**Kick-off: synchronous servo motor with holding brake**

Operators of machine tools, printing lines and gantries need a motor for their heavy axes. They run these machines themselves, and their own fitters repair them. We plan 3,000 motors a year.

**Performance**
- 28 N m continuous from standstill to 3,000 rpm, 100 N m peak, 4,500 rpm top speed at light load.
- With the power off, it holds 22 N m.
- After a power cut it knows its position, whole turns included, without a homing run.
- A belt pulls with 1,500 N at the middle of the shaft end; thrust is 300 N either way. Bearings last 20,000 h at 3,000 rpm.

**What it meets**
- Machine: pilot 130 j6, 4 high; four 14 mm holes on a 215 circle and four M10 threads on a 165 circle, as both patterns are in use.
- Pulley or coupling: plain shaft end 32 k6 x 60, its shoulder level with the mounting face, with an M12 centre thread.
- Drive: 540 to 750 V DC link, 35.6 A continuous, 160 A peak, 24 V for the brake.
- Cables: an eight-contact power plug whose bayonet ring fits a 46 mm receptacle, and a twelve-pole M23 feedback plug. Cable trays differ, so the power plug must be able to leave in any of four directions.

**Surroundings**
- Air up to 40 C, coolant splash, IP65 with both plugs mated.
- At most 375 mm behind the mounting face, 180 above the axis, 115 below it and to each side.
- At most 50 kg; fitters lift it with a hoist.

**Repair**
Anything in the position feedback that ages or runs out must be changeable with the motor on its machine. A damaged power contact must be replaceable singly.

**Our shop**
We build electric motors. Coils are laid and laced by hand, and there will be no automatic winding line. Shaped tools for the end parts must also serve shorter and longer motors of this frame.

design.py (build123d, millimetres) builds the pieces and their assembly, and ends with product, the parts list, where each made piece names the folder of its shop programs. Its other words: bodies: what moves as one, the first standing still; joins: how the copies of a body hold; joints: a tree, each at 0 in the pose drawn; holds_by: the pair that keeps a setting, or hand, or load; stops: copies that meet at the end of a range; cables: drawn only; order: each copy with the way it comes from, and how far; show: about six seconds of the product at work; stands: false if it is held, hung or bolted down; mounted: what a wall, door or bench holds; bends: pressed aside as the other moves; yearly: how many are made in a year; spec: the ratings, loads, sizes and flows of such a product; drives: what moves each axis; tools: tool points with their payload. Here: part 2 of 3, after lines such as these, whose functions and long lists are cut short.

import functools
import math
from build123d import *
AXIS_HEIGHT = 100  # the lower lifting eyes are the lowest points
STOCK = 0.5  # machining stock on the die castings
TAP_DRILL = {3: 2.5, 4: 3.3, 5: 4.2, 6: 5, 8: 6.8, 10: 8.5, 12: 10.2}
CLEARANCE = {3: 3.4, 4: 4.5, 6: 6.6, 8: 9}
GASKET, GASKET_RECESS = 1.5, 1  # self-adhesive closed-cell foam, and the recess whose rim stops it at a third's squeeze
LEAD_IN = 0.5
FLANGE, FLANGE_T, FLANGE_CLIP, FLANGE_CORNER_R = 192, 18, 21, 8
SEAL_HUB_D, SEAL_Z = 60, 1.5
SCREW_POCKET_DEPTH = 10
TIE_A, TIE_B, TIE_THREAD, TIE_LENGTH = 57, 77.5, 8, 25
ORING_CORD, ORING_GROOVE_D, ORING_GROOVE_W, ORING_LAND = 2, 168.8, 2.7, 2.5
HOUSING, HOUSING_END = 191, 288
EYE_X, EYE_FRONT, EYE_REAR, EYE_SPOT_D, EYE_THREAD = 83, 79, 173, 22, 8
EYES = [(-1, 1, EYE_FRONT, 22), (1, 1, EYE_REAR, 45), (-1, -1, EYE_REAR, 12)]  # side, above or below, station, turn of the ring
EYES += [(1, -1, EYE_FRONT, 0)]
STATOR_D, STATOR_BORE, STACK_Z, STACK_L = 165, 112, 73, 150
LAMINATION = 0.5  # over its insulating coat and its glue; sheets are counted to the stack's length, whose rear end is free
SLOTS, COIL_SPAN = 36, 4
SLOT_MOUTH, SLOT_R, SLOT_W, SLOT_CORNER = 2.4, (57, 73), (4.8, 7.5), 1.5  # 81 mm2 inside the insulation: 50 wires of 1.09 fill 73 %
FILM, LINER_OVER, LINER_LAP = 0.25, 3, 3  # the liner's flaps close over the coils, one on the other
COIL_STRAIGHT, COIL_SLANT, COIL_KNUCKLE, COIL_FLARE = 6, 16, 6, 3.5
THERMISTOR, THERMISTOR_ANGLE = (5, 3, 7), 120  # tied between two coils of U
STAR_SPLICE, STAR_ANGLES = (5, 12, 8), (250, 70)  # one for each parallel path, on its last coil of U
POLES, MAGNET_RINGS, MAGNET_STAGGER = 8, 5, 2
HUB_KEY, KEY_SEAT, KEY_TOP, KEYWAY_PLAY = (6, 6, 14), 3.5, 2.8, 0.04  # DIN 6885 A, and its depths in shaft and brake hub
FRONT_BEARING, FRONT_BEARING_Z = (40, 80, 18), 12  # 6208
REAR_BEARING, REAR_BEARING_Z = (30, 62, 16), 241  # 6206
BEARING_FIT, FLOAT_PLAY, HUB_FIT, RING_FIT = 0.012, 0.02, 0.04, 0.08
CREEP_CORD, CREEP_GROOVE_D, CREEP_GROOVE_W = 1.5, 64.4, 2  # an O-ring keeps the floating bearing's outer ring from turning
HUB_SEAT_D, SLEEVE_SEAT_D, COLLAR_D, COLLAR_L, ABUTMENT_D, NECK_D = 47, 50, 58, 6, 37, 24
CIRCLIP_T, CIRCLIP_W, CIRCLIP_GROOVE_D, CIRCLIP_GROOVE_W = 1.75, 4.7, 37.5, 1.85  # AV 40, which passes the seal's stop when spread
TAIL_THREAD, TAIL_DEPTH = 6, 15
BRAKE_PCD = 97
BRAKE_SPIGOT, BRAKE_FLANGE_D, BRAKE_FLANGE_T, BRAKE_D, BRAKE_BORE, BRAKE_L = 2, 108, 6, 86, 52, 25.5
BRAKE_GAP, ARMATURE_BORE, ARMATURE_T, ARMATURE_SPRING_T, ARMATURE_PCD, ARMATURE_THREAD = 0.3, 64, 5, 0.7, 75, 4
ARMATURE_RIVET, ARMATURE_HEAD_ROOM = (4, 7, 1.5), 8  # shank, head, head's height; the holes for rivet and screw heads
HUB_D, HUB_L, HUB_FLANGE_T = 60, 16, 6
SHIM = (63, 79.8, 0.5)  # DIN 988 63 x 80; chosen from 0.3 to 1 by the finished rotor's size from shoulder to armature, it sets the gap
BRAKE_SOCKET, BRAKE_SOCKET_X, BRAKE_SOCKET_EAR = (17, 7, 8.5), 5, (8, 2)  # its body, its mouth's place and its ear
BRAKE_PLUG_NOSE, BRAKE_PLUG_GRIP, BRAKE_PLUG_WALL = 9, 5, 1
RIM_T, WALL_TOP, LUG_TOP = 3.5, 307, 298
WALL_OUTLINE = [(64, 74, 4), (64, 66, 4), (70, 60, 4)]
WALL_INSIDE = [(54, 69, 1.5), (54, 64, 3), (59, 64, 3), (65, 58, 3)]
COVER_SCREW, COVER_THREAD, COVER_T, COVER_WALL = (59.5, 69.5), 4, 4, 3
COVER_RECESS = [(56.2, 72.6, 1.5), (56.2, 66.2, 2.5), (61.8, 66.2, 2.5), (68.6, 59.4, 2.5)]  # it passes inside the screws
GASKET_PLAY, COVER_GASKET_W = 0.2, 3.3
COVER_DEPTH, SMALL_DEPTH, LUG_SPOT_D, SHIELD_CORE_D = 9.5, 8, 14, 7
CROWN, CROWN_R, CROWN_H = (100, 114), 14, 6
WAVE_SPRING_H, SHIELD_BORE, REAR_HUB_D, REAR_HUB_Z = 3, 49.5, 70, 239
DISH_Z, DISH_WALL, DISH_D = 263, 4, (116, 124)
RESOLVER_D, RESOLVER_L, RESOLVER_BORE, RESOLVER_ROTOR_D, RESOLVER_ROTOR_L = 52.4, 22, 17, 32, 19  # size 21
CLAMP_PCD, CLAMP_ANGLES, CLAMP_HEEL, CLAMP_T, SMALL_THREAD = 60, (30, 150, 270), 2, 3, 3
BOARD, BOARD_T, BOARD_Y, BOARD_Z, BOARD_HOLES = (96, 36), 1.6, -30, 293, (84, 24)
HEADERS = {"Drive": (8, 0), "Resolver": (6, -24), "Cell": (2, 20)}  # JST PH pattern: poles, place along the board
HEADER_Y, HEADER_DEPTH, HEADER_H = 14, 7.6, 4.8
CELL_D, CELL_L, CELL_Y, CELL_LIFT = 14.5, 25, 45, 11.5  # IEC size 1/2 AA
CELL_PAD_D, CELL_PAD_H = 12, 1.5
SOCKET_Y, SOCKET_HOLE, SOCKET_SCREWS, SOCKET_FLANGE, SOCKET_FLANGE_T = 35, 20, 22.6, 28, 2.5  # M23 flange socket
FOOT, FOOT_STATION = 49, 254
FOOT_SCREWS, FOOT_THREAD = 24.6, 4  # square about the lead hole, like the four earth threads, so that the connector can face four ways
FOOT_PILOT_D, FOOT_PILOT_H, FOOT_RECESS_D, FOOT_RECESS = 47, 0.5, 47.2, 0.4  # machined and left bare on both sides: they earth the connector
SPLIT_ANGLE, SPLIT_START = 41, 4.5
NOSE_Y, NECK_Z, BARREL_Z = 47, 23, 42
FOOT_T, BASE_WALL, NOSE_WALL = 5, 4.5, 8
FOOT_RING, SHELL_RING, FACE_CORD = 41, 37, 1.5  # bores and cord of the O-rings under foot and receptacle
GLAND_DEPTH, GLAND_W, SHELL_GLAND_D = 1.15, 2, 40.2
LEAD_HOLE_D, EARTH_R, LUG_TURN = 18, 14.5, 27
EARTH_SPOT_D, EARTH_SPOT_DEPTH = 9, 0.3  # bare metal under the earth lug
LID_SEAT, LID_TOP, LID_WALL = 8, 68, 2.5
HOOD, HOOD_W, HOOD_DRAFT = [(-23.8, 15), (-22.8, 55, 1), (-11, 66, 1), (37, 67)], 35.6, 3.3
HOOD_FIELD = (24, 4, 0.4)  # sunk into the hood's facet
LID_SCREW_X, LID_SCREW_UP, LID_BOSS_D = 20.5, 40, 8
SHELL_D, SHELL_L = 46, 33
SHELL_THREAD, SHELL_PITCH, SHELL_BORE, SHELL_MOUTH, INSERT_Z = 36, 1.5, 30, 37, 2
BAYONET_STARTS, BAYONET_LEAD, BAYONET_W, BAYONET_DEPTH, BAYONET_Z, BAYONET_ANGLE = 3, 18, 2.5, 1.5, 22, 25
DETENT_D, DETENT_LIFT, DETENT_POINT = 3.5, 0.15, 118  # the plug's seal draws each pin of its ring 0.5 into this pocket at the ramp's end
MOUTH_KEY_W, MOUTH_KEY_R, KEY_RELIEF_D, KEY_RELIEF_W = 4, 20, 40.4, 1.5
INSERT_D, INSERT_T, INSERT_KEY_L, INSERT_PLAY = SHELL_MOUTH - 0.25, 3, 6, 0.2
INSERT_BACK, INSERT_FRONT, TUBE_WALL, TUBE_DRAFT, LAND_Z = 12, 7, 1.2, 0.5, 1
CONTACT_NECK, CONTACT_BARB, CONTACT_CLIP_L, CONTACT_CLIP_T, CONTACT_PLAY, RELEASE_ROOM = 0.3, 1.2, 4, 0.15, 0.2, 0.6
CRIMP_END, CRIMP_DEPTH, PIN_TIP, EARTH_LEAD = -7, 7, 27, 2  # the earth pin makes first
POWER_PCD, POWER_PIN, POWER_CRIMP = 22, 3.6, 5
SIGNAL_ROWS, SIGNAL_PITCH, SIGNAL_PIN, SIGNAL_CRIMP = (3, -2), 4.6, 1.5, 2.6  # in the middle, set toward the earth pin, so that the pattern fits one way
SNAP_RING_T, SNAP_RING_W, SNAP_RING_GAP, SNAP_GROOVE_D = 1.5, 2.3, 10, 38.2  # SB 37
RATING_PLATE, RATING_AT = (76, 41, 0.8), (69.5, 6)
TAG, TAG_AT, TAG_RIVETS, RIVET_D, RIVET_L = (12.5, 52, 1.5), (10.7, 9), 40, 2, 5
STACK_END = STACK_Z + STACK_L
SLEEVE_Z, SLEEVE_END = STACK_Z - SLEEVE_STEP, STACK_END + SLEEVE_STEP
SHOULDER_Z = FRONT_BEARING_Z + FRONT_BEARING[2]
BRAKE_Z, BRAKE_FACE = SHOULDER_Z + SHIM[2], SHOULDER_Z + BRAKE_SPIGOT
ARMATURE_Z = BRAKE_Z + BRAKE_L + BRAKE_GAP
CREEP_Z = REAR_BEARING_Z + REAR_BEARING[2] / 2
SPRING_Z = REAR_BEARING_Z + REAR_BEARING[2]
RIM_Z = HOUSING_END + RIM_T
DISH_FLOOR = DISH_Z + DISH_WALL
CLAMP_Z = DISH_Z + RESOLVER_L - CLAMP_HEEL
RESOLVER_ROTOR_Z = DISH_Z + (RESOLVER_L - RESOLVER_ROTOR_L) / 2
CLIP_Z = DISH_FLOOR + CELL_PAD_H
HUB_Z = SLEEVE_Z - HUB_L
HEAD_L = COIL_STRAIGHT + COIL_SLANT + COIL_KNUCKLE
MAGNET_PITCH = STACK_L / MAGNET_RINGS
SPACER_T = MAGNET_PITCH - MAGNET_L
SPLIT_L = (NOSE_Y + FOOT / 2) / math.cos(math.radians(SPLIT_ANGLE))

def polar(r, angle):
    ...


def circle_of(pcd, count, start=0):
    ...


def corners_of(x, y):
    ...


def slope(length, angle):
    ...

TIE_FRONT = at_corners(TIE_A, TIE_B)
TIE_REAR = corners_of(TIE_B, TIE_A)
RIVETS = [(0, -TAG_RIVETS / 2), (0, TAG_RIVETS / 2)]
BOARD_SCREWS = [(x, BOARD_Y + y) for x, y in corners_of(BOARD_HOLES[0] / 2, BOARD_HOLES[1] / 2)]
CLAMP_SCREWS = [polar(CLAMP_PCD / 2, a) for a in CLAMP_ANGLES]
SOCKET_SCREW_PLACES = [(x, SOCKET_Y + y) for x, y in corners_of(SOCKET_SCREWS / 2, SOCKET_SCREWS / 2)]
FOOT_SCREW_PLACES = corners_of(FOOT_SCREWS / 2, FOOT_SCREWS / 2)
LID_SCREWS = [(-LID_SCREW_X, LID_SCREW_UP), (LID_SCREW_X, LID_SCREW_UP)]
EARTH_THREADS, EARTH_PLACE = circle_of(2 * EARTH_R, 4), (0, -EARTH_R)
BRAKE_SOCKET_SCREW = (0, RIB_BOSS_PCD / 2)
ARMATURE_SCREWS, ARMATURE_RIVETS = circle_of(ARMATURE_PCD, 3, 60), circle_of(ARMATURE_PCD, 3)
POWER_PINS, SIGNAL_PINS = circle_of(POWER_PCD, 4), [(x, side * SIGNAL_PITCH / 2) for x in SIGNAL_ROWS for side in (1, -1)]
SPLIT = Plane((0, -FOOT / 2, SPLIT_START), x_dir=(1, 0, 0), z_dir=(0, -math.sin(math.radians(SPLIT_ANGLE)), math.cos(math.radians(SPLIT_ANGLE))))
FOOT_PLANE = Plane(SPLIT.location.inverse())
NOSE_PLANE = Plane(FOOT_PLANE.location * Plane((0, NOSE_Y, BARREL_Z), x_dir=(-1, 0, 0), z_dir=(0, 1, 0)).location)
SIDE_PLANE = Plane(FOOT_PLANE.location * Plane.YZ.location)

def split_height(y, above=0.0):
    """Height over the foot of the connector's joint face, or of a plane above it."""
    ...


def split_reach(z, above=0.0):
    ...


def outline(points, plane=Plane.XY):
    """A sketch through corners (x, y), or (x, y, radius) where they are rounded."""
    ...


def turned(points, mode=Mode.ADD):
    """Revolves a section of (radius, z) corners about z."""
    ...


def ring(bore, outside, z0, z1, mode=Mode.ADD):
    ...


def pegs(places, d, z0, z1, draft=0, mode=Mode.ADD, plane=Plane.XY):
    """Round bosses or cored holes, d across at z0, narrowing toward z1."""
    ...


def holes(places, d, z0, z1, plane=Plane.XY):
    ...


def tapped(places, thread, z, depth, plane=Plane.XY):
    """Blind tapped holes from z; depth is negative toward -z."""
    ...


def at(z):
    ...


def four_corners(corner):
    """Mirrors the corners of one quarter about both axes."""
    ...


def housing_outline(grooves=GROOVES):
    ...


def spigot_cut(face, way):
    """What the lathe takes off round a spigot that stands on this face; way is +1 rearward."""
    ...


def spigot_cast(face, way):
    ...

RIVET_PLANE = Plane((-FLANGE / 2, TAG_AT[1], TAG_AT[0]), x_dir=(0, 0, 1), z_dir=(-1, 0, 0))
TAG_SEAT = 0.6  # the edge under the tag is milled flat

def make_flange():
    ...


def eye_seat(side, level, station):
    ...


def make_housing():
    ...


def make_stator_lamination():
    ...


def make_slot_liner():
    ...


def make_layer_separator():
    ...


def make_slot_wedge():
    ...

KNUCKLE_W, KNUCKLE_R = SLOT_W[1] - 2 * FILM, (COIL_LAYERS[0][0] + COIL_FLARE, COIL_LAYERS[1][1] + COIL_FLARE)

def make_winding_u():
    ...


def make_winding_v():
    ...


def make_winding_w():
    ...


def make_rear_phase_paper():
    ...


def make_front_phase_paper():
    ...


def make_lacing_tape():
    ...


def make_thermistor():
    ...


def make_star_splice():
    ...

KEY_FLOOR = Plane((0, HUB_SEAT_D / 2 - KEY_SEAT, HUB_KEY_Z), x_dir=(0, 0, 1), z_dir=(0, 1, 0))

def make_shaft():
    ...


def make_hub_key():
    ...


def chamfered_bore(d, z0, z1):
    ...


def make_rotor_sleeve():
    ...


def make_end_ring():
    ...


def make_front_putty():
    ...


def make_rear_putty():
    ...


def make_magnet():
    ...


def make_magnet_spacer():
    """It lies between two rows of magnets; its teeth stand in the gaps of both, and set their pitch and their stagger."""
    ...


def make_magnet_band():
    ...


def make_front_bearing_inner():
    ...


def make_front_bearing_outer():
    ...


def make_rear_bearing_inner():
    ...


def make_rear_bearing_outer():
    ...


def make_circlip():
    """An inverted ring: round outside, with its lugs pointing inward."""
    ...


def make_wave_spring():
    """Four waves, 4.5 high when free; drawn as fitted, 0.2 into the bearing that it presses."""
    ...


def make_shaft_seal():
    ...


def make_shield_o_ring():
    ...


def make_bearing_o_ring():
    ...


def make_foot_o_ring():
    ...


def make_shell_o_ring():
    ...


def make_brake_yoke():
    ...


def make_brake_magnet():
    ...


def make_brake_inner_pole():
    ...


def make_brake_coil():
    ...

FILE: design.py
def make_brake_armature():
    """Three rivets hold it on its ring spring."""
    shank, head, height = ARMATURE_RIVET
    back = ARMATURE_T + ARMATURE_SPRING_T
    with BuildPart() as armature:
        ring(ARMATURE_BORE, BRAKE_D, 0, ARMATURE_T)
        holes(ARMATURE_SCREWS, ARMATURE_HEAD_ROOM, 0, ARMATURE_T)
        pegs(ARMATURE_RIVETS, shank, ARMATURE_T, back)
        pegs(ARMATURE_RIVETS, head, back, back + height)
    return armature.part


def make_brake_spring():
    """A flat ring, screwed to the hub between the armature's rivets: it takes the torque without play, and lifts the armature with 40 N."""
    with BuildPart() as spring:
        ring(ARMATURE_BORE + 1, BRAKE_D - 1, 0, ARMATURE_SPRING_T)
        holes(ARMATURE_SCREWS + ARMATURE_RIVETS, ARMATURE_THREAD + 0.2, 0, ARMATURE_SPRING_T)
    return spring.part


HUB_OUTSIDE = [(HUB_D / 2 - LEAD_IN, 0), (HUB_D / 2, LEAD_IN), (HUB_D / 2, HUB_L - HUB_FLANGE_T), (BRAKE_D / 2 - LEAD_IN, HUB_L - HUB_FLANGE_T),
               (BRAKE_D / 2, HUB_L - HUB_FLANGE_T + LEAD_IN), (BRAKE_D / 2, HUB_L)]


def make_brake_hub():
    with BuildPart() as hub:
        turned([*HUB_OUTSIDE, *chamfered_bore(HUB_SEAT_D, 0, HUB_L)])
        with BuildSketch():
            Rectangle(HUB_SEAT_D / 2 + KEY_TOP, HUB_KEY[0] + KEYWAY_PLAY, align=(Align.MIN, Align.CENTER))
        extrude(amount=HUB_L, mode=Mode.SUBTRACT)
        holes(ARMATURE_SCREWS, ARMATURE_THREAD, HUB_L - HUB_FLANGE_T, HUB_L)
        holes(ARMATURE_RIVETS, ARMATURE_HEAD_ROOM, HUB_L - HUB_FLANGE_T, HUB_L)
    return hub.part


def make_brake_shim():
    with BuildPart() as shim:
        ring(*SHIM[:2], 0, SHIM[2])
    return shim.part


BRAKE_MOUTH = Plane((BRAKE_SOCKET_X, -(BRAKE_SOCKET_EAR[0] + BRAKE_SOCKET[1]) / 2, BRAKE_SOCKET[2] / 2), x_dir=(0, 1, 0), z_dir=(1, 0, 0))


def brake_plug_nose():
    """One clipped corner keys it."""
    a, b = BRAKE_SOCKET[1] / 2 - BRAKE_PLUG_WALL, BRAKE_SOCKET[2] / 2 - BRAKE_PLUG_WALL
    return outline([(a, -b), (a, b - 1.5), (a - 1.5, b), (-a, b), (-a, -b)], BRAKE_MOUTH)


def make_brake_socket():
    ear, thickness = BRAKE_SOCKET_EAR
    with BuildPart() as socket:
        with BuildSketch(BRAKE_MOUTH):
            Rectangle(*BRAKE_SOCKET[1:])
        extrude(amount=-BRAKE_SOCKET[0])
        extrude(outline([(-ear / 2, -ear / 2), (ear / 2, -ear / 2), (ear / 2, ear / 2, 3), (-ear / 2, ear / 2, 3)]), amount=thickness)
        extrude(brake_plug_nose(), amount=-BRAKE_PLUG_NOSE, mode=Mode.SUBTRACT)
        holes([(0, 0)], CLEARANCE[SMALL_THREAD], 0, thickness)
    return socket.part


def make_brake_plug():
    with BuildPart() as housing:
        with BuildSketch(BRAKE_MOUTH):
            RectangleRounded(BRAKE_SOCKET[1] - 0.6, BRAKE_SOCKET[2] - 0.6, 0.5)
        extrude(amount=BRAKE_PLUG_GRIP)
        extrude(brake_plug_nose(), amount=-BRAKE_PLUG_NOSE)
    return housing.part


# ---------------------------------------------------------------- rear shield, feedback and cover

@functools.cache
def shield_casting():
    front, top, hub_front = HOUSING_END - STOCK, WALL_TOP + STOCK, REAR_HUB_Z - STOCK
    floor_r, mouth_r, seat, resolver = DISH_D[0] / 2, DISH_D[1] / 2, REAR_BEARING[1] / 2, RESOLVER_D / 2
    with BuildPart() as casting:
        extrude(outline(housing_outline(grooves=()), at(front)), amount=RIM_Z - front, taper=2)
        extrude(outline(four_corners(WALL_OUTLINE), at(top)), amount=RIM_Z - top, taper=-1.3)
        fillet(casting.faces().filter_by(Plane.XY).sort_by(Axis.Z)[1].inner_wires()[0].edges(), 0.8)
        with BuildSketch(at(RIM_Z)):
            for x, y in TIE_REAR:
                with Locations((x - math.copysign(5, x), y)):
                    SlotCenterToCenter(10, 13.4)
        extrude(amount=LUG_TOP + STOCK - RIM_Z, taper=2)
        turned(spigot_cast(HOUSING_END, -1))
        turned([(0, hub_front), (REAR_HUB_D / 2 - 0.4, hub_front), (REAR_HUB_D / 2 + 0.2, DISH_Z, 1), (floor_r + DISH_WALL - 0.5, DISH_Z, 4), (mouth_r + DISH_WALL - 0.5, front), (0, front)])

        # Feedback room
        room = extrude(outline(four_corners(WALL_INSIDE), at(top)), amount=RIM_Z - top, taper=2.5, mode=Mode.PRIVATE)
        add(room.solid().fillet(0.6, room.edges().group_by(Axis.Z)[0]), mode=Mode.SUBTRACT)
        turned([(0, RIM_Z), (mouth_r, RIM_Z), (floor_r, DISH_FLOOR, 2), (resolver + 5, DISH_FLOOR, 1.5), (resolver + 4.3, CLAMP_Z), (0, CLAMP_Z)], Mode.SUBTRACT)
        pegs(CLAMP_SCREWS, 8.6, DISH_FLOOR, CLAMP_Z, 2)
        pegs(BOARD_SCREWS, 8.5, DISH_FLOOR - 1, BOARD_Z, 1.5)
        pegs([(0, CELL_Y)], CELL_PAD_D, DISH_FLOOR, CLIP_Z, 5)

        # Cored bores
        spring_seat = SPRING_Z + WAVE_SPRING_H - STOCK
        turned([(0, hub_front), (seat - 0.25, hub_front), (seat - 0.7, spring_seat), (SHIELD_BORE / 2 + 0.4, spring_seat), (SHIELD_BORE / 2, DISH_Z + STOCK),
                (resolver - 0.7, DISH_Z + STOCK), (resolver - 0.25, CLAMP_Z), (0, CLAMP_Z)], Mode.SUBTRACT)
        pegs(TIE_REAR, CLEARANCE[TIE_THREAD] - 0.5, LUG_TOP + STOCK, front, 3, Mode.SUBTRACT)
        pegs(corners_of(*COVER_SCREW), TAP_DRILL[COVER_THREAD] - 0.1, top, top - COVER_DEPTH, 3, Mode.SUBTRACT)
        pegs(corners_of(*COVER_SCREW), SHIELD_CORE_D, front, RIM_Z, 3, Mode.SUBTRACT)
    return casting.part


SHIELD_FRONT_BORE = [((REAR_BEARING[1] + FLOAT_PLAY) / 2 + LEAD_IN, REAR_HUB_Z), ((REAR_BEARING[1] + FLOAT_PLAY) / 2, REAR_HUB_Z + 2 * LEAD_IN),
                     ((REAR_BEARING[1] + FLOAT_PLAY) / 2, SPRING_Z + WAVE_SPRING_H), (SHIELD_BORE / 2, SPRING_Z + WAVE_SPRING_H)]
SHIELD_REAR_BORE = [((RESOLVER_D + FLOAT_PLAY) / 2 + LEAD_IN, CLAMP_Z), ((RESOLVER_D + FLOAT_PLAY) / 2, CLAMP_Z - LEAD_IN), ((RESOLVER_D + FLOAT_PLAY) / 2, DISH_Z), (SHIELD_BORE / 2 - 1, DISH_Z)]


def make_rear_shield():
    with BuildPart() as shield:
        add(shield_casting())
        turned(spigot_cut(HOUSING_END, -1), Mode.SUBTRACT)
        turned([(0, REAR_HUB_Z - 1), (REAR_HUB_D, REAR_HUB_Z - 1), (REAR_HUB_D, REAR_HUB_Z), *SHIELD_FRONT_BORE, (0, SHIELD_FRONT_BORE[-1][1])], Mode.SUBTRACT)
        ring(0, CREEP_GROOVE_D, CREEP_Z - CREEP_GROOVE_W / 2, CREEP_Z + CREEP_GROOVE_W / 2, Mode.SUBTRACT)
        turned([(0, CLAMP_Z), *SHIELD_REAR_BORE, (0, DISH_Z)], Mode.SUBTRACT)
        ring(0, FLANGE * 2, WALL_TOP, WALL_TOP + 1, Mode.SUBTRACT)
        holes(TIE_REAR, LUG_SPOT_D, LUG_TOP, WALL_TOP)
        holes(TIE_REAR, CLEARANCE[TIE_THREAD], HOUSING_END, LUG_TOP)
        tapped(corners_of(*COVER_SCREW), COVER_THREAD, WALL_TOP, -COVER_DEPTH)
        tapped(CLAMP_SCREWS, SMALL_THREAD, CLAMP_Z, -SMALL_DEPTH)
        tapped(BOARD_SCREWS, SMALL_THREAD, BOARD_Z, -SMALL_DEPTH)
        holes([(0, CELL_Y)], SMALL_THREAD, DISH_Z, CLIP_Z)
    return shield.part


def make_resolver_stator():
    with BuildPart() as stator:
        ring(RESOLVER_ROTOR_D + 0.8, RESOLVER_D, 0, RESOLVER_L)
        chamfer(stator.edges().filter_by(GeomType.CIRCLE).group_by(Axis.Z)[0].sort_by(SortBy.RADIUS)[-1], LEAD_IN)
    return stator.part


def make_resolver_rotor():
    with BuildPart() as rotor:
        ring(RESOLVER_BORE, RESOLVER_ROTOR_D, 0, RESOLVER_ROTOR_L)
        ring(RESOLVER_ROTOR_D - 6, RESOLVER_ROTOR_D, RESOLVER_ROTOR_L - 7, RESOLVER_ROTOR_L - 5, Mode.SUBTRACT)
    return rotor.part


TAIL_WASHER_T = 2


def make_tail_washer():
    with BuildPart() as washer:
        ring(CLEARANCE[TAIL_THREAD], 22, 0, TAIL_WASHER_T)
    return washer.part


def make_resolver_clamp():
    """Its heel stands on the shield, its toe on the resolver; the screw between them draws both down."""
    with BuildPart() as clamp:
        extrude(outline([(-6, CLAMP_HEEL), (2.2, CLAMP_HEEL), (2.2, 0), (4, 0), (4, CLAMP_HEEL + CLAMP_T, 1), (-6, CLAMP_HEEL + CLAMP_T, 0.5)], Plane.XZ), amount=3.5, both=True)
        holes([(0, 0)], CLEARANCE[SMALL_THREAD], 0, CLAMP_HEEL + CLAMP_T)
    return clamp.part


BOARD_CORNER_R, BOARD_HOLE_D = 3, 3.2
BOARD_ACCESS_D = 4.3  # for a key to the clamp screw under the board's middle
BOARD_TONGUE_W = 30  # it covers the shaft's tail, and keeps the leads off what turns


def make_feedback_board():
    with BuildPart() as board:
        with BuildSketch() as plan:
            RectangleRounded(*BOARD, BOARD_CORNER_R)
            SlotCenterPoint((0, -BOARD_Y / 2), (0, -BOARD_Y), BOARD_TONGUE_W)
            fillet(plan.vertices().sort_by_distance((0, BOARD[1] / 2, 0))[:2], BOARD_CORNER_R)
            with GridLocations(*BOARD_HOLES, 2, 2):
                Circle(BOARD_HOLE_D / 2, mode=Mode.SUBTRACT)
            Circle(BOARD_ACCESS_D / 2, mode=Mode.SUBTRACT)
        extrude(amount=BOARD_T)
    return board.part


def header(poles):
    """Side-entry header on the JST PH pattern, open toward +y, with its keying slot on top."""
    width = 2 * poles + 1.9
    with BuildPart() as shroud:
        Box(width, HEADER_DEPTH, HEADER_H, align=(Align.CENTER, Align.CENTER, Align.MIN))
        with Locations((0, 1.5, 0.6)):
            Box(width - 1.2, HEADER_DEPTH, HEADER_H - 1.2, align=(Align.CENTER, Align.CENTER, Align.MIN), mode=Mode.SUBTRACT)
            Box(width - 4, HEADER_DEPTH, HEADER_H, align=(Align.CENTER, Align.CENTER, Align.MIN), mode=Mode.SUBTRACT)
    return shroud.part


def plug(poles):
    width = 2 * poles + 1.9
    with BuildPart() as housing:
        with Locations((0, 1.5, 0.6)):
            Box(width - 1.2, HEADER_DEPTH, HEADER_H - 1.2, align=(Align.CENTER, Align.CENTER, Align.MIN))
            Box(width - 4.2, HEADER_DEPTH, HEADER_H - 0.6, align=(Align.CENTER, Align.CENTER, Align.MIN))
    return housing.part


def make_drive_header():
    return header(HEADERS["Drive"][0])


def make_resolver_header():
    return header(HEADERS["Resolver"][0])


def make_cell_header():
    return header(HEADERS["Cell"][0])


def make_drive_plug():
    return plug(HEADERS["Drive"][0])


def make_resolver_plug():
    return plug(HEADERS["Resolver"][0])


def make_cell_plug():
    return plug(HEADERS["Cell"][0])


def make_backup_cell():
    with BuildPart() as cell:
        Cylinder(CELL_D / 2, CELL_L)
        fillet(cell.edges().filter_by(GeomType.CIRCLE), 0.6)
    return cell.part


CLIP_T = 0.5


def make_cell_clip():
    grip = CELL_D / 2 - 0.15
    with BuildPart() as clip:
        with BuildSketch(Plane.YZ):
            for size, mode in ((CLIP_T, Mode.ADD), (0, Mode.SUBTRACT)):
                with Locations((0, CELL_LIFT)):
                    Circle(grip + size, mode=mode)
                with Locations((0, CLIP_T - size)):
                    Rectangle(9 + 2 * size, CELL_LIFT, align=(Align.CENTER, Align.MIN), mode=mode)
            with Locations((0, CELL_LIFT + 3.5)):
                Rectangle(2 * CELL_D, CELL_D, align=(Align.CENTER, Align.MIN), mode=Mode.SUBTRACT)
        extrude(amount=6, both=True)
        holes([(0, 0)], CLEARANCE[SMALL_THREAD], 0, CLIP_T)
    return clip.part


COVER_H = COVER_T + CROWN_H
SOCKET_BOSS_D, SOCKET_DEPTH = 7, 6.3


def cover_room():
    """The hollow of the crown, over the gasket's recess."""
    with BuildPart(mode=Mode.PRIVATE) as room:
        with BuildSketch(at(GASKET_RECESS)):
            RectangleRounded(CROWN[0] - 4.5, CROWN[1] - 4.5, CROWN_R - 2.25)
        extrude(amount=COVER_H - COVER_WALL - GASKET_RECESS, taper=12)
        fillet(room.edges().group_by(Axis.Z)[-1], 1)
        extrude(outline(four_corners(COVER_RECESS), at(GASKET_RECESS)), amount=-GASKET_RECESS - STOCK, taper=-2)
    return room.part


@functools.cache
def cover_casting():
    with BuildPart() as casting:
        extrude(outline(four_corners(WALL_OUTLINE), at(-STOCK)), amount=COVER_T + STOCK, taper=2)
        with BuildSketch(at(COVER_T)):
            RectangleRounded(*CROWN, CROWN_R)
        extrude(amount=CROWN_H, taper=12)
        fillet(casting.edges().group_by(Axis.Z)[-1], 3)
        fillet(casting.faces().filter_by(Plane.XY).sort_by(Axis.Z)[1].inner_wires()[0].edges(), 1.5)
        add(cover_room(), mode=Mode.SUBTRACT)
        pegs(SOCKET_SCREW_PLACES, SOCKET_BOSS_D, COVER_H - COVER_WALL, GASKET_RECESS, 3)
        pegs([(0, SOCKET_Y)], SOCKET_HOLE + 0.6, COVER_H, COVER_H - COVER_WALL, 3, Mode.SUBTRACT)
        pegs(corners_of(*COVER_SCREW), CLEARANCE[COVER_THREAD] + 0.4, COVER_T, -STOCK, 3, Mode.SUBTRACT)
    return casting.part


def make_rear_cover():
    with BuildPart() as cover:
        add(cover_casting())
        ring(0, FLANGE * 2, -1, 0, Mode.SUBTRACT)
        tapped(SOCKET_SCREW_PLACES, SMALL_THREAD, COVER_H, -SOCKET_DEPTH)
    return cover.part


def foam_gasket(edge, window):
    with BuildPart() as gasket:
        extrude(outline(edge), amount=GASKET)
        extrude(outline(window), amount=GASKET, mode=Mode.SUBTRACT)
    return gasket.part


def cover_gasket_outlines():
    """Outside and window, each so far inside the recess."""
    def inside(by):
        (xa, ya, ra), (xb, yb, rb), (xc, yc, rc), (xd, yd, rd) = COVER_RECESS
        shift = slope(by, 22.5)
        return four_corners([(xa - by, ya - by, ra), (xb - by, yb - by, rb + by), (xc - shift, yc - by, rc), (xd - by, yd - shift, rd)])
    return inside(GASKET_PLAY), inside(GASKET_PLAY + COVER_GASKET_W)


def make_cover_gasket():
    return foam_gasket(*cover_gasket_outlines())


def make_feedback_socket():
    with BuildPart() as socket:
        with BuildSketch():
            RectangleRounded(SOCKET_FLANGE, SOCKET_FLANGE, 2.5)
        extrude(amount=SOCKET_FLANGE_T)
        turned([(0, -5), (SOCKET_HOLE / 2, -5), (SOCKET_HOLE / 2, 7), (11.5, 7), (11.5, 19.4), (10.9, 20), (9.7, 20), (9.7, 8), (0, 8)])
        holes(corners_of(SOCKET_SCREWS / 2, SOCKET_SCREWS / 2), 3.2, 0, SOCKET_FLANGE_T)
        pegs(circle_of(13, 9) + circle_of(5, 3), 1, 8, 15)
        pegs([(0, 9.5)], 2, 8, 19)
    return socket.part


# ---------------------------------------------------------------- power connector

BASE_DRAFT = 0.7
BASE_ROOM_W = FOOT - 2 * BASE_WALL
BASE_ROOM_Y = (-FOOT / 2 + BASE_WALL - 1, NOSE_Y - NOSE_WALL)  # where the opening starts and ends
OPENING_END = (BASE_ROOM_Y[1] + FOOT / 2) / math.cos(math.radians(SPLIT_ANGLE))


def drafted(width, z0, z1, angle):
    """A slab along the slope, this wide at z0 and narrowing toward z1."""
    narrow = width / 2 - slope(abs(z1 - z0), angle)
    return extrude(outline([(-width / 2, z0), (width / 2, z0), (narrow, z1), (-narrow, z1)], Plane.XZ), amount=2 * SPLIT_L, both=True, mode=Mode.PRIVATE)


def side_view(points, width, z0, z1, angle):
    """A side profile in the foot's y and z, cut to a drafted width."""
    with BuildPart(mode=Mode.PRIVATE) as shape:
        extrude(outline(points, SIDE_PLANE), amount=FOOT, both=True)
        add(drafted(width, z0, z1, angle), mode=Mode.INTERSECT)
    return shape.part


BASE_ROOM = [(BASE_ROOM_Y[0] - 1, split_height(BASE_ROOM_Y[0]) + 1), (BASE_ROOM_Y[0] + split_height(BASE_ROOM_Y[0]) - FOOT_T, FOOT_T), (FOOT / 2 - BASE_WALL, FOOT_T, 1.5),
             (FOOT / 2 - BASE_WALL, NECK_Z + 2.5), (BASE_ROOM_Y[1], BARREL_Z + 0.5, 1.5), (BASE_ROOM_Y[1], split_height(BASE_ROOM_Y[1]) + 2)]


def base_room():
    """The room for the leads, with a round trough behind the receptacle; it draws through the joint face."""
    with BuildPart(mode=Mode.PRIVATE) as room:
        add(side_view(BASE_ROOM, BASE_ROOM_W, 2, -50, 1.5))
        pegs([(0, 0)], SHELL_THREAD + 0.4, -NOSE_WALL, FOOT / 2 - BASE_WALL - 1 - NOSE_Y, plane=NOSE_PLANE)
    return room.part


@functools.cache
def base_casting():
    front, rear, nose = -FOOT / 2, FOOT / 2, NOSE_Y + STOCK
    with BuildPart() as casting:
        add(side_view([(front, -STOCK), (rear, -STOCK), (rear, NECK_Z, 3), (nose, BARREL_Z + STOCK), (nose, split_height(nose, STOCK)), (front, split_height(front, STOCK))], FOOT, STOCK, -50, BASE_DRAFT))
        pegs([(0, 0)], SHELL_D + 1, STOCK, rear - NOSE_Y - 1, plane=NOSE_PLANE)
        add(drafted(2 * FOOT, STOCK, 50, 0), mode=Mode.SUBTRACT)
        add(base_room(), mode=Mode.SUBTRACT)
        with BuildPart(mode=Mode.PRIVATE) as bosses:
            pegs(LID_SCREWS, LID_BOSS_D, STOCK, -LID_SCREW_UP, -1.2)
            add(side_view([(front, 1), (rear - 1, 1), (rear - 1, 2 * BARREL_Z), (front, 2 * BARREL_Z)], FOOT - 2, 5, -50, 0), mode=Mode.INTERSECT)
        add(bosses.part)
    return casting.part


LID_SCREW_DEPTH = 9


def make_connector_base():
    with BuildPart() as base:
        add(base_casting())
        for plane, way in ((Plane.XY, 1), (FOOT_PLANE, -1), (NOSE_PLANE, 1)):
            holes([(0, 0)], 4 * SPLIT_L, 0, 2 * way, plane)
        holes([(0, 0)], SHELL_THREAD, 0, -NOSE_WALL - 1, NOSE_PLANE)
        holes([(0, 0)], SHELL_GLAND_D, 0, -GLAND_DEPTH, NOSE_PLANE)
        with BuildSketch(FOOT_PLANE):
            Circle(FOOT_RING / 2 + GLAND_W)
            Circle(FOOT_RING / 2, mode=Mode.SUBTRACT)
        extrude(amount=GLAND_DEPTH, mode=Mode.SUBTRACT)
        with BuildSketch(FOOT_PLANE):
            Circle(FOOT)
            Circle(FOOT_PILOT_D / 2, mode=Mode.SUBTRACT)
        extrude(amount=FOOT_PILOT_H, mode=Mode.SUBTRACT)
        holes([(0, 0)], LEAD_HOLE_D, 0, FOOT_T, FOOT_PLANE)
        holes([*FOOT_SCREW_PLACES, EARTH_PLACE], CLEARANCE[FOOT_THREAD], 0, FOOT_T, FOOT_PLANE)
        holes([EARTH_PLACE], EARTH_SPOT_D, FOOT_T - EARTH_SPOT_DEPTH, 2 * FOOT_T, FOOT_PLANE)
        tapped(LID_SCREWS, SMALL_THREAD, 0, -LID_SCREW_DEPTH)
    return base.part


LID_RECESS = (FOOT / 2 - 1.4, 2.3, SPLIT_L - 1.5)  # half its width, its start and its end up the slope
LID_ROOM = [(BASE_ROOM_Y[0], split_height(BASE_ROOM_Y[0], -1)), (HOOD[1][0] + LID_WALL, HOOD[1][1] - 1, 1), (HOOD[2][0] + 1, HOOD[2][1] - LID_WALL, 1),
            (split_reach(HOOD[3][1] - LID_WALL, -1), HOOD[3][1] - LID_WALL)]


def lid_room():
    """The hollow of the hood, over the gasket's recess."""
    half, start, end = LID_RECESS
    with BuildPart(mode=Mode.PRIVATE) as room:
        add(side_view(LID_ROOM, HOOD_W - 2 * LID_WALL + 1, -2, 60, HOOD_DRAFT))
        extrude(outline([(-half, start, 1), (half, start, 1), (half, end, 1), (-half, end, 1)], at(GASKET_RECESS)), amount=-GASKET_RECESS - STOCK, taper=-2)
    return room.part


@functools.cache
def lid_casting():
    front, under = -FOOT / 2, -STOCK
    with BuildPart() as casting:
        rim = [(front, split_height(front, under)), (split_reach(LID_TOP, under), LID_TOP), (split_reach(LID_TOP, LID_SEAT), LID_TOP, 1), (front, split_height(front, LID_SEAT), 1)]
        add(side_view(rim, FOOT, under, 50, 1.5))
        add(side_view(HOOD, HOOD_W + 0.2, LID_SEAT - 2, 60, HOOD_DRAFT))
        add(lid_room(), mode=Mode.SUBTRACT)
        (y0, z0, _), (y1, z1, _) = HOOD[1:3]
        with BuildSketch(Plane(FOOT_PLANE.location * Plane((0, (y0 + y1) / 2, (z0 + z1) / 2), x_dir=(1, 0, 0), z_dir=(0, z0 - z1, y1 - y0)).location)):
            RectangleRounded(*HOOD_FIELD[:2], 1)
        extrude(amount=-HOOD_FIELD[2], taper=15, mode=Mode.SUBTRACT)
        pegs(LID_SCREWS, 6.8, LID_SEAT, 40, -1.5, Mode.SUBTRACT)
        pegs(LID_SCREWS, CLEARANCE[SMALL_THREAD] + 0.7, LID_SEAT, under, 2.5, Mode.SUBTRACT)
    return casting.part


def make_connector_lid():
    with BuildPart() as lid:
        add(lid_casting())
        holes([(0, 0)], 4 * SPLIT_L, -1, 0)
    return lid.part


def lid_gasket_outlines():
    """Outside and window; the sealing band passes inside both screws."""
    out, start, end = LID_RECESS[0] - GASKET_PLAY, LID_RECESS[1] + GASKET_PLAY, LID_RECESS[2] - GASKET_PLAY
    notch, band = 2.05, 3.1
    s, waist, inside = LID_SCREW_UP, LID_SCREW_X - notch, out - band
    edge = [(out, start, 1), (out, s - notch, 0.5), (waist, s - notch, 2), (waist, s + notch, 2), (out, s + notch, 0.5), (out, end, 1)]
    window = [(inside, start + band, 1), (inside, s - notch - band, 1), (waist - band, s - notch - band, 3), (waist - band, s + notch + band, 3), (inside, s + notch + band, 1),
              (inside, OPENING_END, 1)]
    return [side + [(-x, y, r) for x, y, r in side[::-1]] for side in (edge, window)]


def make_lid_gasket():
    return foam_gasket(*lid_gasket_outlines())

SHELL_RELIEF_W, SHELL_RELIEF_D = 2.5, 33.7
SHELL_OUTSIDE = [(SHELL_THREAD / 2 - 1, -NOSE_WALL), (SHELL_THREAD / 2, 1 - NOSE_WALL), (SHELL_THREAD / 2, 0), (SHELL_D / 2, 0), (SHELL_D / 2, SHELL_L - LEAD_IN), (SHELL_D / 2 - LEAD_IN, SHELL_L)]
SNAP_Z = INSERT_Z + INSERT_T
SNAP_GROOVE = (SNAP_Z, SNAP_Z + SNAP_RING_T + 0.1)
SHELL_INSIDE = [(SHELL_MOUTH / 2 + 1, SHELL_L), (SHELL_MOUTH / 2, SHELL_L - 1), (SHELL_MOUTH / 2, INSERT_Z), (SHELL_BORE / 2, INSERT_Z), (SHELL_BORE / 2, -NOSE_WALL)]
RAMP_ENDS = [BAYONET_ANGLE + 360 * k / BAYONET_STARTS for k in range(BAYONET_STARTS)]
DETENT_Z, DETENT_DEPTH = BAYONET_Z + DETENT_LIFT, BAYONET_DEPTH + slope(DETENT_D / 2, 90 - DETENT_POINT / 2)


def make_receptacle_shell():
    r = SHELL_D / 2
    with BuildPart() as shell:
        turned([*SHELL_OUTSIDE, *SHELL_INSIDE])
        ring(SHELL_RELIEF_D, SHELL_D, -SHELL_RELIEF_W, 0, Mode.SUBTRACT)
        ring(SHELL_BORE, SNAP_GROOVE_D, *SNAP_GROOVE, Mode.SUBTRACT)
        ring(SHELL_BORE, KEY_RELIEF_D, INSERT_Z, INSERT_Z + KEY_RELIEF_W, Mode.SUBTRACT)
        with BuildSketch(at(INSERT_Z)):
            Rectangle(MOUTH_KEY_R, MOUTH_KEY_W, align=(Align.MIN, Align.CENTER))
        extrude(amount=SHELL_L, mode=Mode.SUBTRACT)

        # Three bayonet ramps, each ending in its detent
        section = outline([(r - BAYONET_DEPTH / 2 + 1 + x, BAYONET_Z + z) for x, z in corners_of(BAYONET_DEPTH / 2 + 1, BAYONET_W / 2)], Plane.XZ)
        path = Edge.make_helix(BAYONET_LEAD, SHELL_L - BAYONET_Z + BAYONET_W, r, center=(0, 0, BAYONET_Z))
        ramp = Solid.sweep(section.face(), path, is_frenet=True)
        detent = revolve(outline([(r - DETENT_DEPTH, 0), (r - BAYONET_DEPTH, DETENT_D / 2), (r + 1, DETENT_D / 2), (r + 1, 0)], at(DETENT_Z)), axis=Axis((0, 0, DETENT_Z), (1, 0, 0)), mode=Mode.PRIVATE)
        for cut in (ramp, detent):
            with Locations(*[Rot(0, 0, a) for a in RAMP_ENDS]):
                add(cut, mode=Mode.SUBTRACT)
    return shell.part


POWER_BORES, SIGNAL_BORES = [(crimp + CONTACT_PLAY, pin + CONTACT_BARB + RELEASE_ROOM) for crimp, pin in ((POWER_CRIMP, POWER_PIN), (SIGNAL_CRIMP, SIGNAL_PIN))]  # behind and in front


def make_contact_insert():
    """One moulding: the crimped contacts are pushed in from behind, each until its barrel meets the land and its clip opens in front."""
    front = INSERT_T + INSERT_FRONT
    with BuildPart() as insert:
        pegs([(0, 0)], INSERT_D, 0, INSERT_T)
        with BuildSketch():
            with Locations((MOUTH_KEY_R - INSERT_PLAY, 0)):
                Rectangle(3, MOUTH_KEY_W - INSERT_PLAY, align=(Align.MAX, Align.CENTER))
        extrude(amount=INSERT_KEY_L, taper=TUBE_DRAFT)

        # A tube on each side for each large contact, and one block for the four small ones
        for z0, z1, large, small in ((0, -INSERT_BACK, POWER_BORES[0], SIGNAL_BORES[0]), (INSERT_T, front, POWER_BORES[1], SIGNAL_BORES[1])):
            pegs(POWER_PINS, large + 2 * TUBE_WALL, z0, z1, TUBE_DRAFT)
            with BuildSketch(at(z1)):
                with Locations((sum(SIGNAL_ROWS) / 2, 0)):
                    RectangleRounded(SIGNAL_ROWS[0] - SIGNAL_ROWS[1] + small + 2 * TUBE_WALL, SIGNAL_PITCH + small + 2 * TUBE_WALL, small / 2 + TUBE_WALL)
            extrude(amount=z0 - z1, taper=-TUBE_DRAFT)
        for places, pin, (rear_bore, front_bore) in ((POWER_PINS, POWER_PIN, POWER_BORES), (SIGNAL_PINS, SIGNAL_PIN, SIGNAL_BORES)):
            pegs(places, rear_bore, LAND_Z, -INSERT_BACK, -TUBE_DRAFT, Mode.SUBTRACT)
            pegs(places, front_bore, INSERT_T, front, -TUBE_DRAFT, Mode.SUBTRACT)
            holes(places, pin + CONTACT_NECK + CONTACT_PLAY, LAND_Z, INSERT_T)
    return insert.part


def contact(pin, crimp, ahead=0):
    """A turned crimp pin with its slit spring clip, drawn as a plain cone; a sleeve pushed over the pin closes the clip and lets it out again."""
    tip, wire, neck, barb = PIN_TIP + ahead, crimp * 0.36, (pin + CONTACT_NECK) / 2, (pin + CONTACT_BARB) / 2
    catch, root = INSERT_T + CONTACT_PLAY / 2, INSERT_T + CONTACT_CLIP_L
    with BuildPart() as part:
        turned([(0, CRIMP_END + CRIMP_DEPTH), (wire, CRIMP_END + CRIMP_DEPTH), (wire, CRIMP_END), (crimp / 2, CRIMP_END), (crimp / 2, LAND_Z), (neck, LAND_Z), (neck, INSERT_T),
                (pin / 2, INSERT_T), (pin / 2, root - 1), (barb - CONTACT_CLIP_T, catch), (barb, catch), (pin / 2, root), (pin / 2, tip, pin * 0.4), (0, tip)])
    return part.part


def make_power_contact():
    return contact(POWER_PIN, POWER_CRIMP)


def make_earth_contact():
    return contact(POWER_PIN, POWER_CRIMP, EARTH_LEAD)


def make_signal_contact():
    return contact(SIGNAL_PIN, SIGNAL_CRIMP)


def make_snap_ring():
    """Its gap takes the insulator's key."""
    with BuildPart() as clip:
        with BuildSketch():
            Circle(SNAP_GROOVE_D / 2)
            Circle(SNAP_GROOVE_D / 2 - SNAP_RING_W, mode=Mode.SUBTRACT)
            Rectangle(SNAP_GROOVE_D, SNAP_RING_GAP, align=(Align.MIN, Align.CENTER), mode=Mode.SUBTRACT)
        extrude(amount=SNAP_RING_T)
    return clip.part


BUSH_WALL, BUSH_L, BUSH_FIT = 1, 15, 0.4


def make_lead_bush():
    r, grip = LEAD_HOLE_D / 2, (LEAD_HOLE_D + BUSH_FIT) / 2
    with BuildPart() as bush:
        turned([(r - BUSH_WALL, BUSH_WALL, 0.5), (r + BUSH_WALL, BUSH_WALL), (r + BUSH_WALL, 0), (grip, 0), (grip, 1 - FOOT_T), (r - 0.15, -FOOT_T), (r - 0.15, -BUSH_L),
                (r - BUSH_WALL, -BUSH_L, 0.5)])
    return bush.part


LUG_T, LUG_REACH, LUG_H, LOCK_WASHER_T = 1, 6.8, 11, 0.5


def make_earth_lug():
    with BuildPart() as lug:
        with BuildSketch():
            Circle(4)
            Rectangle(LUG_REACH, 5, align=(Align.MIN, Align.CENTER))
        extrude(amount=LUG_T)
        pegs([(LUG_REACH, 0)], 5.4, 0, LUG_H)
        holes([(LUG_REACH, 0)], 3.6, LUG_H - 5, LUG_H)
        holes([(0, 0)], FOOT_THREAD + 0.3, 0, LUG_T)
    return lug.part


def make_lock_washer():
    with BuildPart() as washer:  # its teeth are drawn pressed flat
        ring(FOOT_THREAD + 0.3, 2 * FOOT_THREAD, 0, LOCK_WASHER_T)
    return washer.part


# ---------------------------------------------------------------- outside fittings and screws

PLATE_CORNER_R = 1


def make_rating_plate():
    with BuildPart() as plate:
        with BuildSketch():
            RectangleRounded(*RATING_PLATE[:2], PLATE_CORNER_R)
        extrude(amount=RATING_PLATE[2])
    return plate.part


TAG_HOLE_D = 2.2


def make_number_tag():
    with BuildPart() as tag:
        with BuildSketch():
            RectangleRounded(*TAG[:2], PLATE_CORNER_R)
        extrude(amount=TAG[2])
        holes(RIVETS, TAG_HOLE_D, 0, TAG[2])
    return tag.part


def make_drive_rivet():
    with BuildPart() as rivet:
        turned([(0, -RIVET_L), (RIVET_D / 2 - 0.2, -RIVET_L), (RIVET_D / 2 + 0.02, 0.5 - RIVET_L), (RIVET_D / 2 + 0.02, 0), (1.9, 0), (1.9, 1.3, 1.2), (0, 1.3)])
    return rivet.part


def make_lifting_eye():
    """DIN 580 M8: collar 20, ring 36 outside and 20 inside, 36 high, thread 13 long."""
    with BuildPart() as eye:
        turned([(0, -13), (3.4, -13), (EYE_THREAD / 2, -12.4), (EYE_THREAD / 2, 0), (10, 0), (10, 4, 0.8), (7, 6.5, 1), (0, 6.5)])
        with Locations((0, 0, 18)):
            Torus(14, 4, rotation=(90, 0, 90))
    return eye.part


CAP_HEADS = {3: (5.5, 2.5), 4: (7, 3), 6: (10, 5), 8: (13, 6)}  # ISO 4762: head, key


def cap_screw(d, length):
    head, key = CAP_HEADS[d]
    with BuildPart() as screw:
        tip = min(0.12 * d, 0.6)
        turned([(0, -length), (d / 2 - tip, -length), (d / 2, tip - length), (d / 2, 0), (head / 2, 0), (head / 2, 0.9 * d), (head / 2 - 0.09 * d, d), (0, d)])
        with BuildSketch(at(d)):
            RegularPolygon(key / 2, 6, major_radius=False)
        extrude(amount=-0.55 * d, mode=Mode.SUBTRACT)
    return screw.part


def make_screw_m8x25():
    return cap_screw(TIE_THREAD, TIE_LENGTH)


def make_screw_m6x16():
    return cap_screw(6, 16)


def make_screw_m6x12():
    return cap_screw(6, 12)


def make_screw_m4x16():
    return cap_screw(4, 16)


def make_screw_m4x12():
    return cap_screw(4, 12)


def make_screw_m4x6():
    return cap_screw(4, 6)


def make_screw_m3x16():
    return cap_screw(3, 16)


def make_screw_m3x10():
    return cap_screw(3, 10)


def make_screw_m3x8():
    return cap_screw(3, 8)


def make_screw_m3x5():
    return cap_screw(3, 5)


# ---------------------------------------------------------------- places

MOTOR = Plane((0, 0, AXIS_HEIGHT), x_dir=(-1, 0, 0), z_dir=(0, 1, 0)).location
CONNECTOR = Location((0, FOOT_STATION, AXIS_HEIGHT + HOUSING / 2 - FOOT_RECESS))
JOINT_FACE = CONNECTOR * SPLIT.location
RECEPTACLE = JOINT_FACE * NOSE_PLANE.location * Rot(0, 0, 90)
INSERT = RECEPTACLE * Location((0, 0, INSERT_Z))
LUG = CONNECTOR * Location((*EARTH_PLACE, FOOT_T - EARTH_SPOT_DEPTH + LOCK_WASHER_T), LUG_TURN)
TAG_PLACE = MOTOR * RIVET_PLANE.offset(-TAG_SEAT).location
LAMINATIONS = round(STACK_L / LAMINATION)
SLOT_ANGLES = [360 * k / SLOTS for k in range(SLOTS)]
ROW_TURNS = [MAGNET_STAGGER * (row - MAGNET_RINGS // 2) for row in range(MAGNET_RINGS)]
MAGNET_PLACES = [(STACK_Z + SPACER_T / 2 + row * MAGNET_PITCH, turn + 360 * pole / POLES) for row, turn in enumerate(ROW_TURNS) for pole in range(POLES)]
SPACER_PLACES = [(STACK_Z - SPACER_T / 2 + row * MAGNET_PITCH, ROW_TURNS[row] - MAGNET_STAGGER / 2 + 180 / POLES) for row in range(1, MAGNET_RINGS)]
PHASE_TURN = 3 * 360 / SLOTS
KNUCKLE_Z = STACK_END + HEAD_L - COIL_KNUCKLE
LACING_Z = (STACK_Z - HEAD_L + COIL_KNUCKLE, KNUCKLE_Z)
SOCKET_Z = WALL_TOP + COVER_H
KEY_TURN = 90  # the hub's key lies on top


def on_axis(station, x=0, y=0, turn=0, flip=False):
    return MOTOR * Location((x, y, station)) * Rot(0, 0, turn) * Rot(180 * flip, 0, 0)


SENSOR = on_axis(KNUCKLE_Z, turn=THERMISTOR_ANGLE) * Location((KNUCKLE_R[1] - 1, -KNUCKLE_W / 2, 0))
BRAKE_CONNECTOR = on_axis(FLANGE_T + STOCK, *BRAKE_SOCKET_SCREW)
STARS = [on_axis(KNUCKLE_Z, *polar(KNUCKLE_R[0], a), a) for a in STAR_ANGLES]


def header_place(name):
    return on_axis(BOARD_Z + BOARD_T, HEADERS[name][1], BOARD_Y + HEADER_Y)


if __name__ == "__main__":
    lamination, liner, wedge, magnet = make_stator_lamination(), make_slot_liner(), make_slot_wedge(), make_magnet()
    separator, spacer, lock_washer, splice = make_layer_separator(), make_magnet_spacer(), make_lock_washer(), make_star_splice()
    end_ring, shield_ring, lacing, eye, clamp = make_end_ring(), make_shield_o_ring(), make_lacing_tape(), make_lifting_eye(), make_resolver_clamp()
    power_contact, signal_contact, rivet = make_power_contact(), make_signal_contact(), make_drive_rivet()
    m8x25, m6x16, m4x12, m4x6 = make_screw_m8x25(), make_screw_m6x16(), make_screw_m4x12(), make_screw_m4x6()
    m3x16, m3x10, m3x8 = make_screw_m3x16(), make_screw_m3x10(), make_screw_m3x8()
    assembly = Compound(children=[
        MOTOR * make_housing(),  # Housing-1
        MOTOR * make_flange(),  # Flange-1
        MOTOR * make_rear_shield(),  # Rear shield-1
        *[on_axis(SCREW_POCKET_DEPTH, *p, flip=True) * m8x25 for p in TIE_FRONT],  # Flange screw
        *[on_axis(LUG_TOP, *p) * m8x25 for p in TIE_REAR],  # Shield screw
        on_axis(FLANGE_T + ORING_LAND + ORING_GROOVE_W / 2) * shield_ring,  # Shield O-ring-1
        on_axis(HOUSING_END - ORING_LAND - ORING_GROOVE_W / 2) * shield_ring,  # Shield O-ring-2
        *[on_axis(STACK_Z + k * LAMINATION) * lamination for k in range(LAMINATIONS)],  # Stator lamination
        *[on_axis(STACK_Z - LINER_OVER, turn=a) * liner for a in SLOT_ANGLES],  # Slot liner
        *[on_axis(STACK_Z - COIL_STRAIGHT, turn=a) * separator for a in SLOT_ANGLES],  # Layer separator
        *[on_axis(STACK_Z + STACK_L / 2, *polar(SLOT_R[0], a), a) * Rot(0, 90, 0) * wedge for a in SLOT_ANGLES],  # Slot wedge
        on_axis(STACK_Z) * make_winding_u(),  # Winding U-1
        on_axis(STACK_Z, turn=PHASE_TURN) * make_winding_v(),  # Winding V-1
        on_axis(STACK_Z, turn=2 * PHASE_TURN) * make_winding_w(),  # Winding W-1
        on_axis(STACK_Z) * make_front_phase_paper(),  # Front phase paper-1
        on_axis(STACK_END) * make_rear_phase_paper(),  # Rear phase paper-1
        *[on_axis(z) * lacing for z in LACING_Z],  # Lacing tape
        SENSOR * make_thermistor(),  # Thermistor-1
        *[star * splice for star in STARS],  # Star splice
        MOTOR * make_shaft(),  # Shaft-1
        on_axis(SLEEVE_Z) * make_rotor_sleeve(),  # Rotor sleeve-1
        *[on_axis(z, turn=a) * magnet for z, a in MAGNET_PLACES],  # Magnet
        *[on_axis(z, turn=a) * spacer for z, a in SPACER_PLACES],  # Magnet spacer
        on_axis(STACK_Z, flip=True) * end_ring,  # End ring-1
        on_axis(STACK_END) * end_ring,  # End ring-2
        on_axis(STACK_Z) * make_magnet_band(),  # Magnet band-1
        on_axis(STACK_Z, turn=KEY_TURN, flip=True) * make_front_putty(),  # Front putty-1
        on_axis(STACK_END, turn=-KEY_TURN) * make_rear_putty(),  # Rear putty-1
        on_axis(FRONT_BEARING_Z) * make_front_bearing_inner(),  # Front bearing inner-1
        on_axis(FRONT_BEARING_Z) * make_front_bearing_outer(),  # Front bearing outer-1
        on_axis(FRONT_BEARING_Z - CIRCLIP_T) * make_circlip(),  # Circlip-1
        on_axis(SEAL_Z) * make_shaft_seal(),  # Shaft seal-1
        on_axis(REAR_BEARING_Z) * make_rear_bearing_inner(),  # Rear bearing inner-1
        on_axis(REAR_BEARING_Z) * make_rear_bearing_outer(),  # Rear bearing outer-1
        on_axis(SPRING_Z - 0.2) * make_wave_spring(),  # Wave spring-1
        on_axis(CREEP_Z) * make_bearing_o_ring(),  # Bearing O-ring-1
        on_axis(SHOULDER_Z) * make_brake_shim(),  # Brake shim-1
        on_axis(BRAKE_Z) * make_brake_yoke(),  # Brake yoke-1
        on_axis(BRAKE_Z) * make_brake_magnet(),  # Brake magnet-1
        on_axis(BRAKE_Z) * make_brake_inner_pole(),  # Brake inner pole-1
        on_axis(BRAKE_Z) * make_brake_coil(),  # Brake coil-1
        *[on_axis(BRAKE_Z + BRAKE_SPIGOT + BRAKE_FLANGE_T, *p) * m6x16 for p in circle_of(BRAKE_PCD, 4)],  # Brake screw
        BRAKE_CONNECTOR * make_brake_socket(),  # Brake socket-1
        BRAKE_CONNECTOR * Location((0, 0, BRAKE_SOCKET_EAR[1])) * m3x8,  # Ear screw-1
        BRAKE_CONNECTOR * make_brake_plug(),  # Brake plug-1
        MOTOR * KEY_FLOOR.location * make_hub_key(),  # Hub key-1
        on_axis(HUB_Z, turn=KEY_TURN) * make_brake_hub(),  # Brake hub-1
        on_axis(ARMATURE_Z, turn=KEY_TURN) * make_brake_armature(),  # Brake armature-1
        on_axis(ARMATURE_Z + ARMATURE_T, turn=KEY_TURN) * make_brake_spring(),  # Brake spring-1
        *[on_axis(ARMATURE_Z + ARMATURE_T, turn=KEY_TURN) * Location(p) * Rot(180, 0, 0) * m4x6 for p in ARMATURE_SCREWS],  # Armature screw
        on_axis(RESOLVER_ROTOR_Z) * make_resolver_rotor(),  # Resolver rotor-1
        on_axis(DISH_Z) * make_resolver_stator(),  # Resolver stator-1
        on_axis(RESOLVER_ROTOR_Z + RESOLVER_ROTOR_L) * make_tail_washer(),  # Tail washer-1
        on_axis(RESOLVER_ROTOR_Z + RESOLVER_ROTOR_L + TAIL_WASHER_T) * make_screw_m6x12(),  # Tail screw-1
        *[on_axis(CLAMP_Z, *p, a) * clamp for p, a in zip(CLAMP_SCREWS, CLAMP_ANGLES)],  # Resolver clamp
        *[on_axis(CLAMP_Z + CLAMP_HEEL + CLAMP_T, *p) * m3x10 for p in CLAMP_SCREWS],  # Clamp screw
        on_axis(BOARD_Z, y=BOARD_Y) * make_feedback_board(),  # Feedback board-1
        *[on_axis(BOARD_Z + BOARD_T, *p) * m3x8 for p in BOARD_SCREWS],  # Board screw
        header_place("Drive") * make_drive_header(),  # Drive header-1
        header_place("Resolver") * make_resolver_header(),  # Resolver header-1
        header_place("Cell") * make_cell_header(),  # Cell header-1
        header_place("Drive") * make_drive_plug(),  # Drive plug-1
        header_place("Resolver") * make_resolver_plug(),  # Resolver plug-1
        header_place("Cell") * make_cell_plug(),  # Cell plug-1
        on_axis(CLIP_Z, y=CELL_Y) * make_cell_clip(),  # Cell clip-1
        on_axis(CLIP_Z + CLIP_T, y=CELL_Y) * make_screw_m3x5(),  # Clip screw-1
        on_axis(CLIP_Z + CELL_LIFT, y=CELL_Y) * Rot(0, 90, 0) * make_backup_cell(),  # Backup cell-1
        on_axis(WALL_TOP + GASKET_RECESS - GASKET) * make_cover_gasket(),  # Cover gasket-1
        on_axis(WALL_TOP) * make_rear_cover(),  # Rear cover-1
        *[on_axis(WALL_TOP + COVER_T, *p) * m4x12 for p in corners_of(*COVER_SCREW)],  # Cover screw
        on_axis(SOCKET_Z, y=SOCKET_Y) * make_feedback_socket(),  # Feedback socket-1
        *[on_axis(SOCKET_Z + SOCKET_FLANGE_T, *p) * m3x8 for p in SOCKET_SCREW_PLACES],  # Socket screw
        CONNECTOR * Location((0, 0, GLAND_DEPTH / 2)) * make_foot_o_ring(),  # Foot O-ring-1
        JOINT_FACE * make_connector_base(),  # Connector base-1
        *[CONNECTOR * Location((*p, FOOT_T)) * m4x12 for p in FOOT_SCREW_PLACES],  # Foot screw
        CONNECTOR * Location((0, 0, FOOT_T)) * make_lead_bush(),  # Lead bush-1
        LUG * make_earth_lug(),  # Earth lug-1
        *[LUG * Location((0, 0, z)) * lock_washer for z in (-LOCK_WASHER_T, LUG_T)],  # Lock washer
        LUG * Location((0, 0, LUG_T + LOCK_WASHER_T)) * make_screw_m4x16(),  # Earth screw-1
        RECEPTACLE * Location((0, 0, -GLAND_DEPTH / 2)) * make_shell_o_ring(),  # Shell O-ring-1
        RECEPTACLE * make_receptacle_shell(),  # Receptacle shell-1
        INSERT * make_contact_insert(),  # Contact insert-1
        RECEPTACLE * Location((0, 0, SNAP_Z)) * make_snap_ring(),  # Snap ring-1
        INSERT * Location(POWER_PINS[0]) * make_earth_contact(),  # Earth contact-1
        *[INSERT * Location(p) * power_contact for p in POWER_PINS[1:]],  # Power contact
        *[INSERT * Location(p) * signal_contact for p in SIGNAL_PINS],  # Signal contact
        JOINT_FACE * Location((0, 0, GASKET_RECESS - GASKET)) * make_lid_gasket(),  # Lid gasket-1
        JOINT_FACE * make_connector_lid(),  # Connector lid-1
        *[JOINT_FACE * Location((*p, LID_SEAT)) * m3x16 for p in LID_SCREWS],  # Lid screw
        *[MOTOR * eye_seat(*seat).location * Rot(0, 0, turn) * eye for *seat, turn in EYES],  # Lifting eye
        on_axis(RATING_AT[0], -HOUSING / 2, RATING_AT[1]) * Rot(0, -90, 0) * make_rating_plate(),  # Rating plate-1
        TAG_PLACE * make_number_tag(),  # Number tag-1
        *[TAG_PLACE * Location((*p, TAG[2])) * rivet for p in RIVETS],  # Drive rivet
    ])


def copies(name, count):
    return [f"{name}-{k + 1}" for k in range(count)]
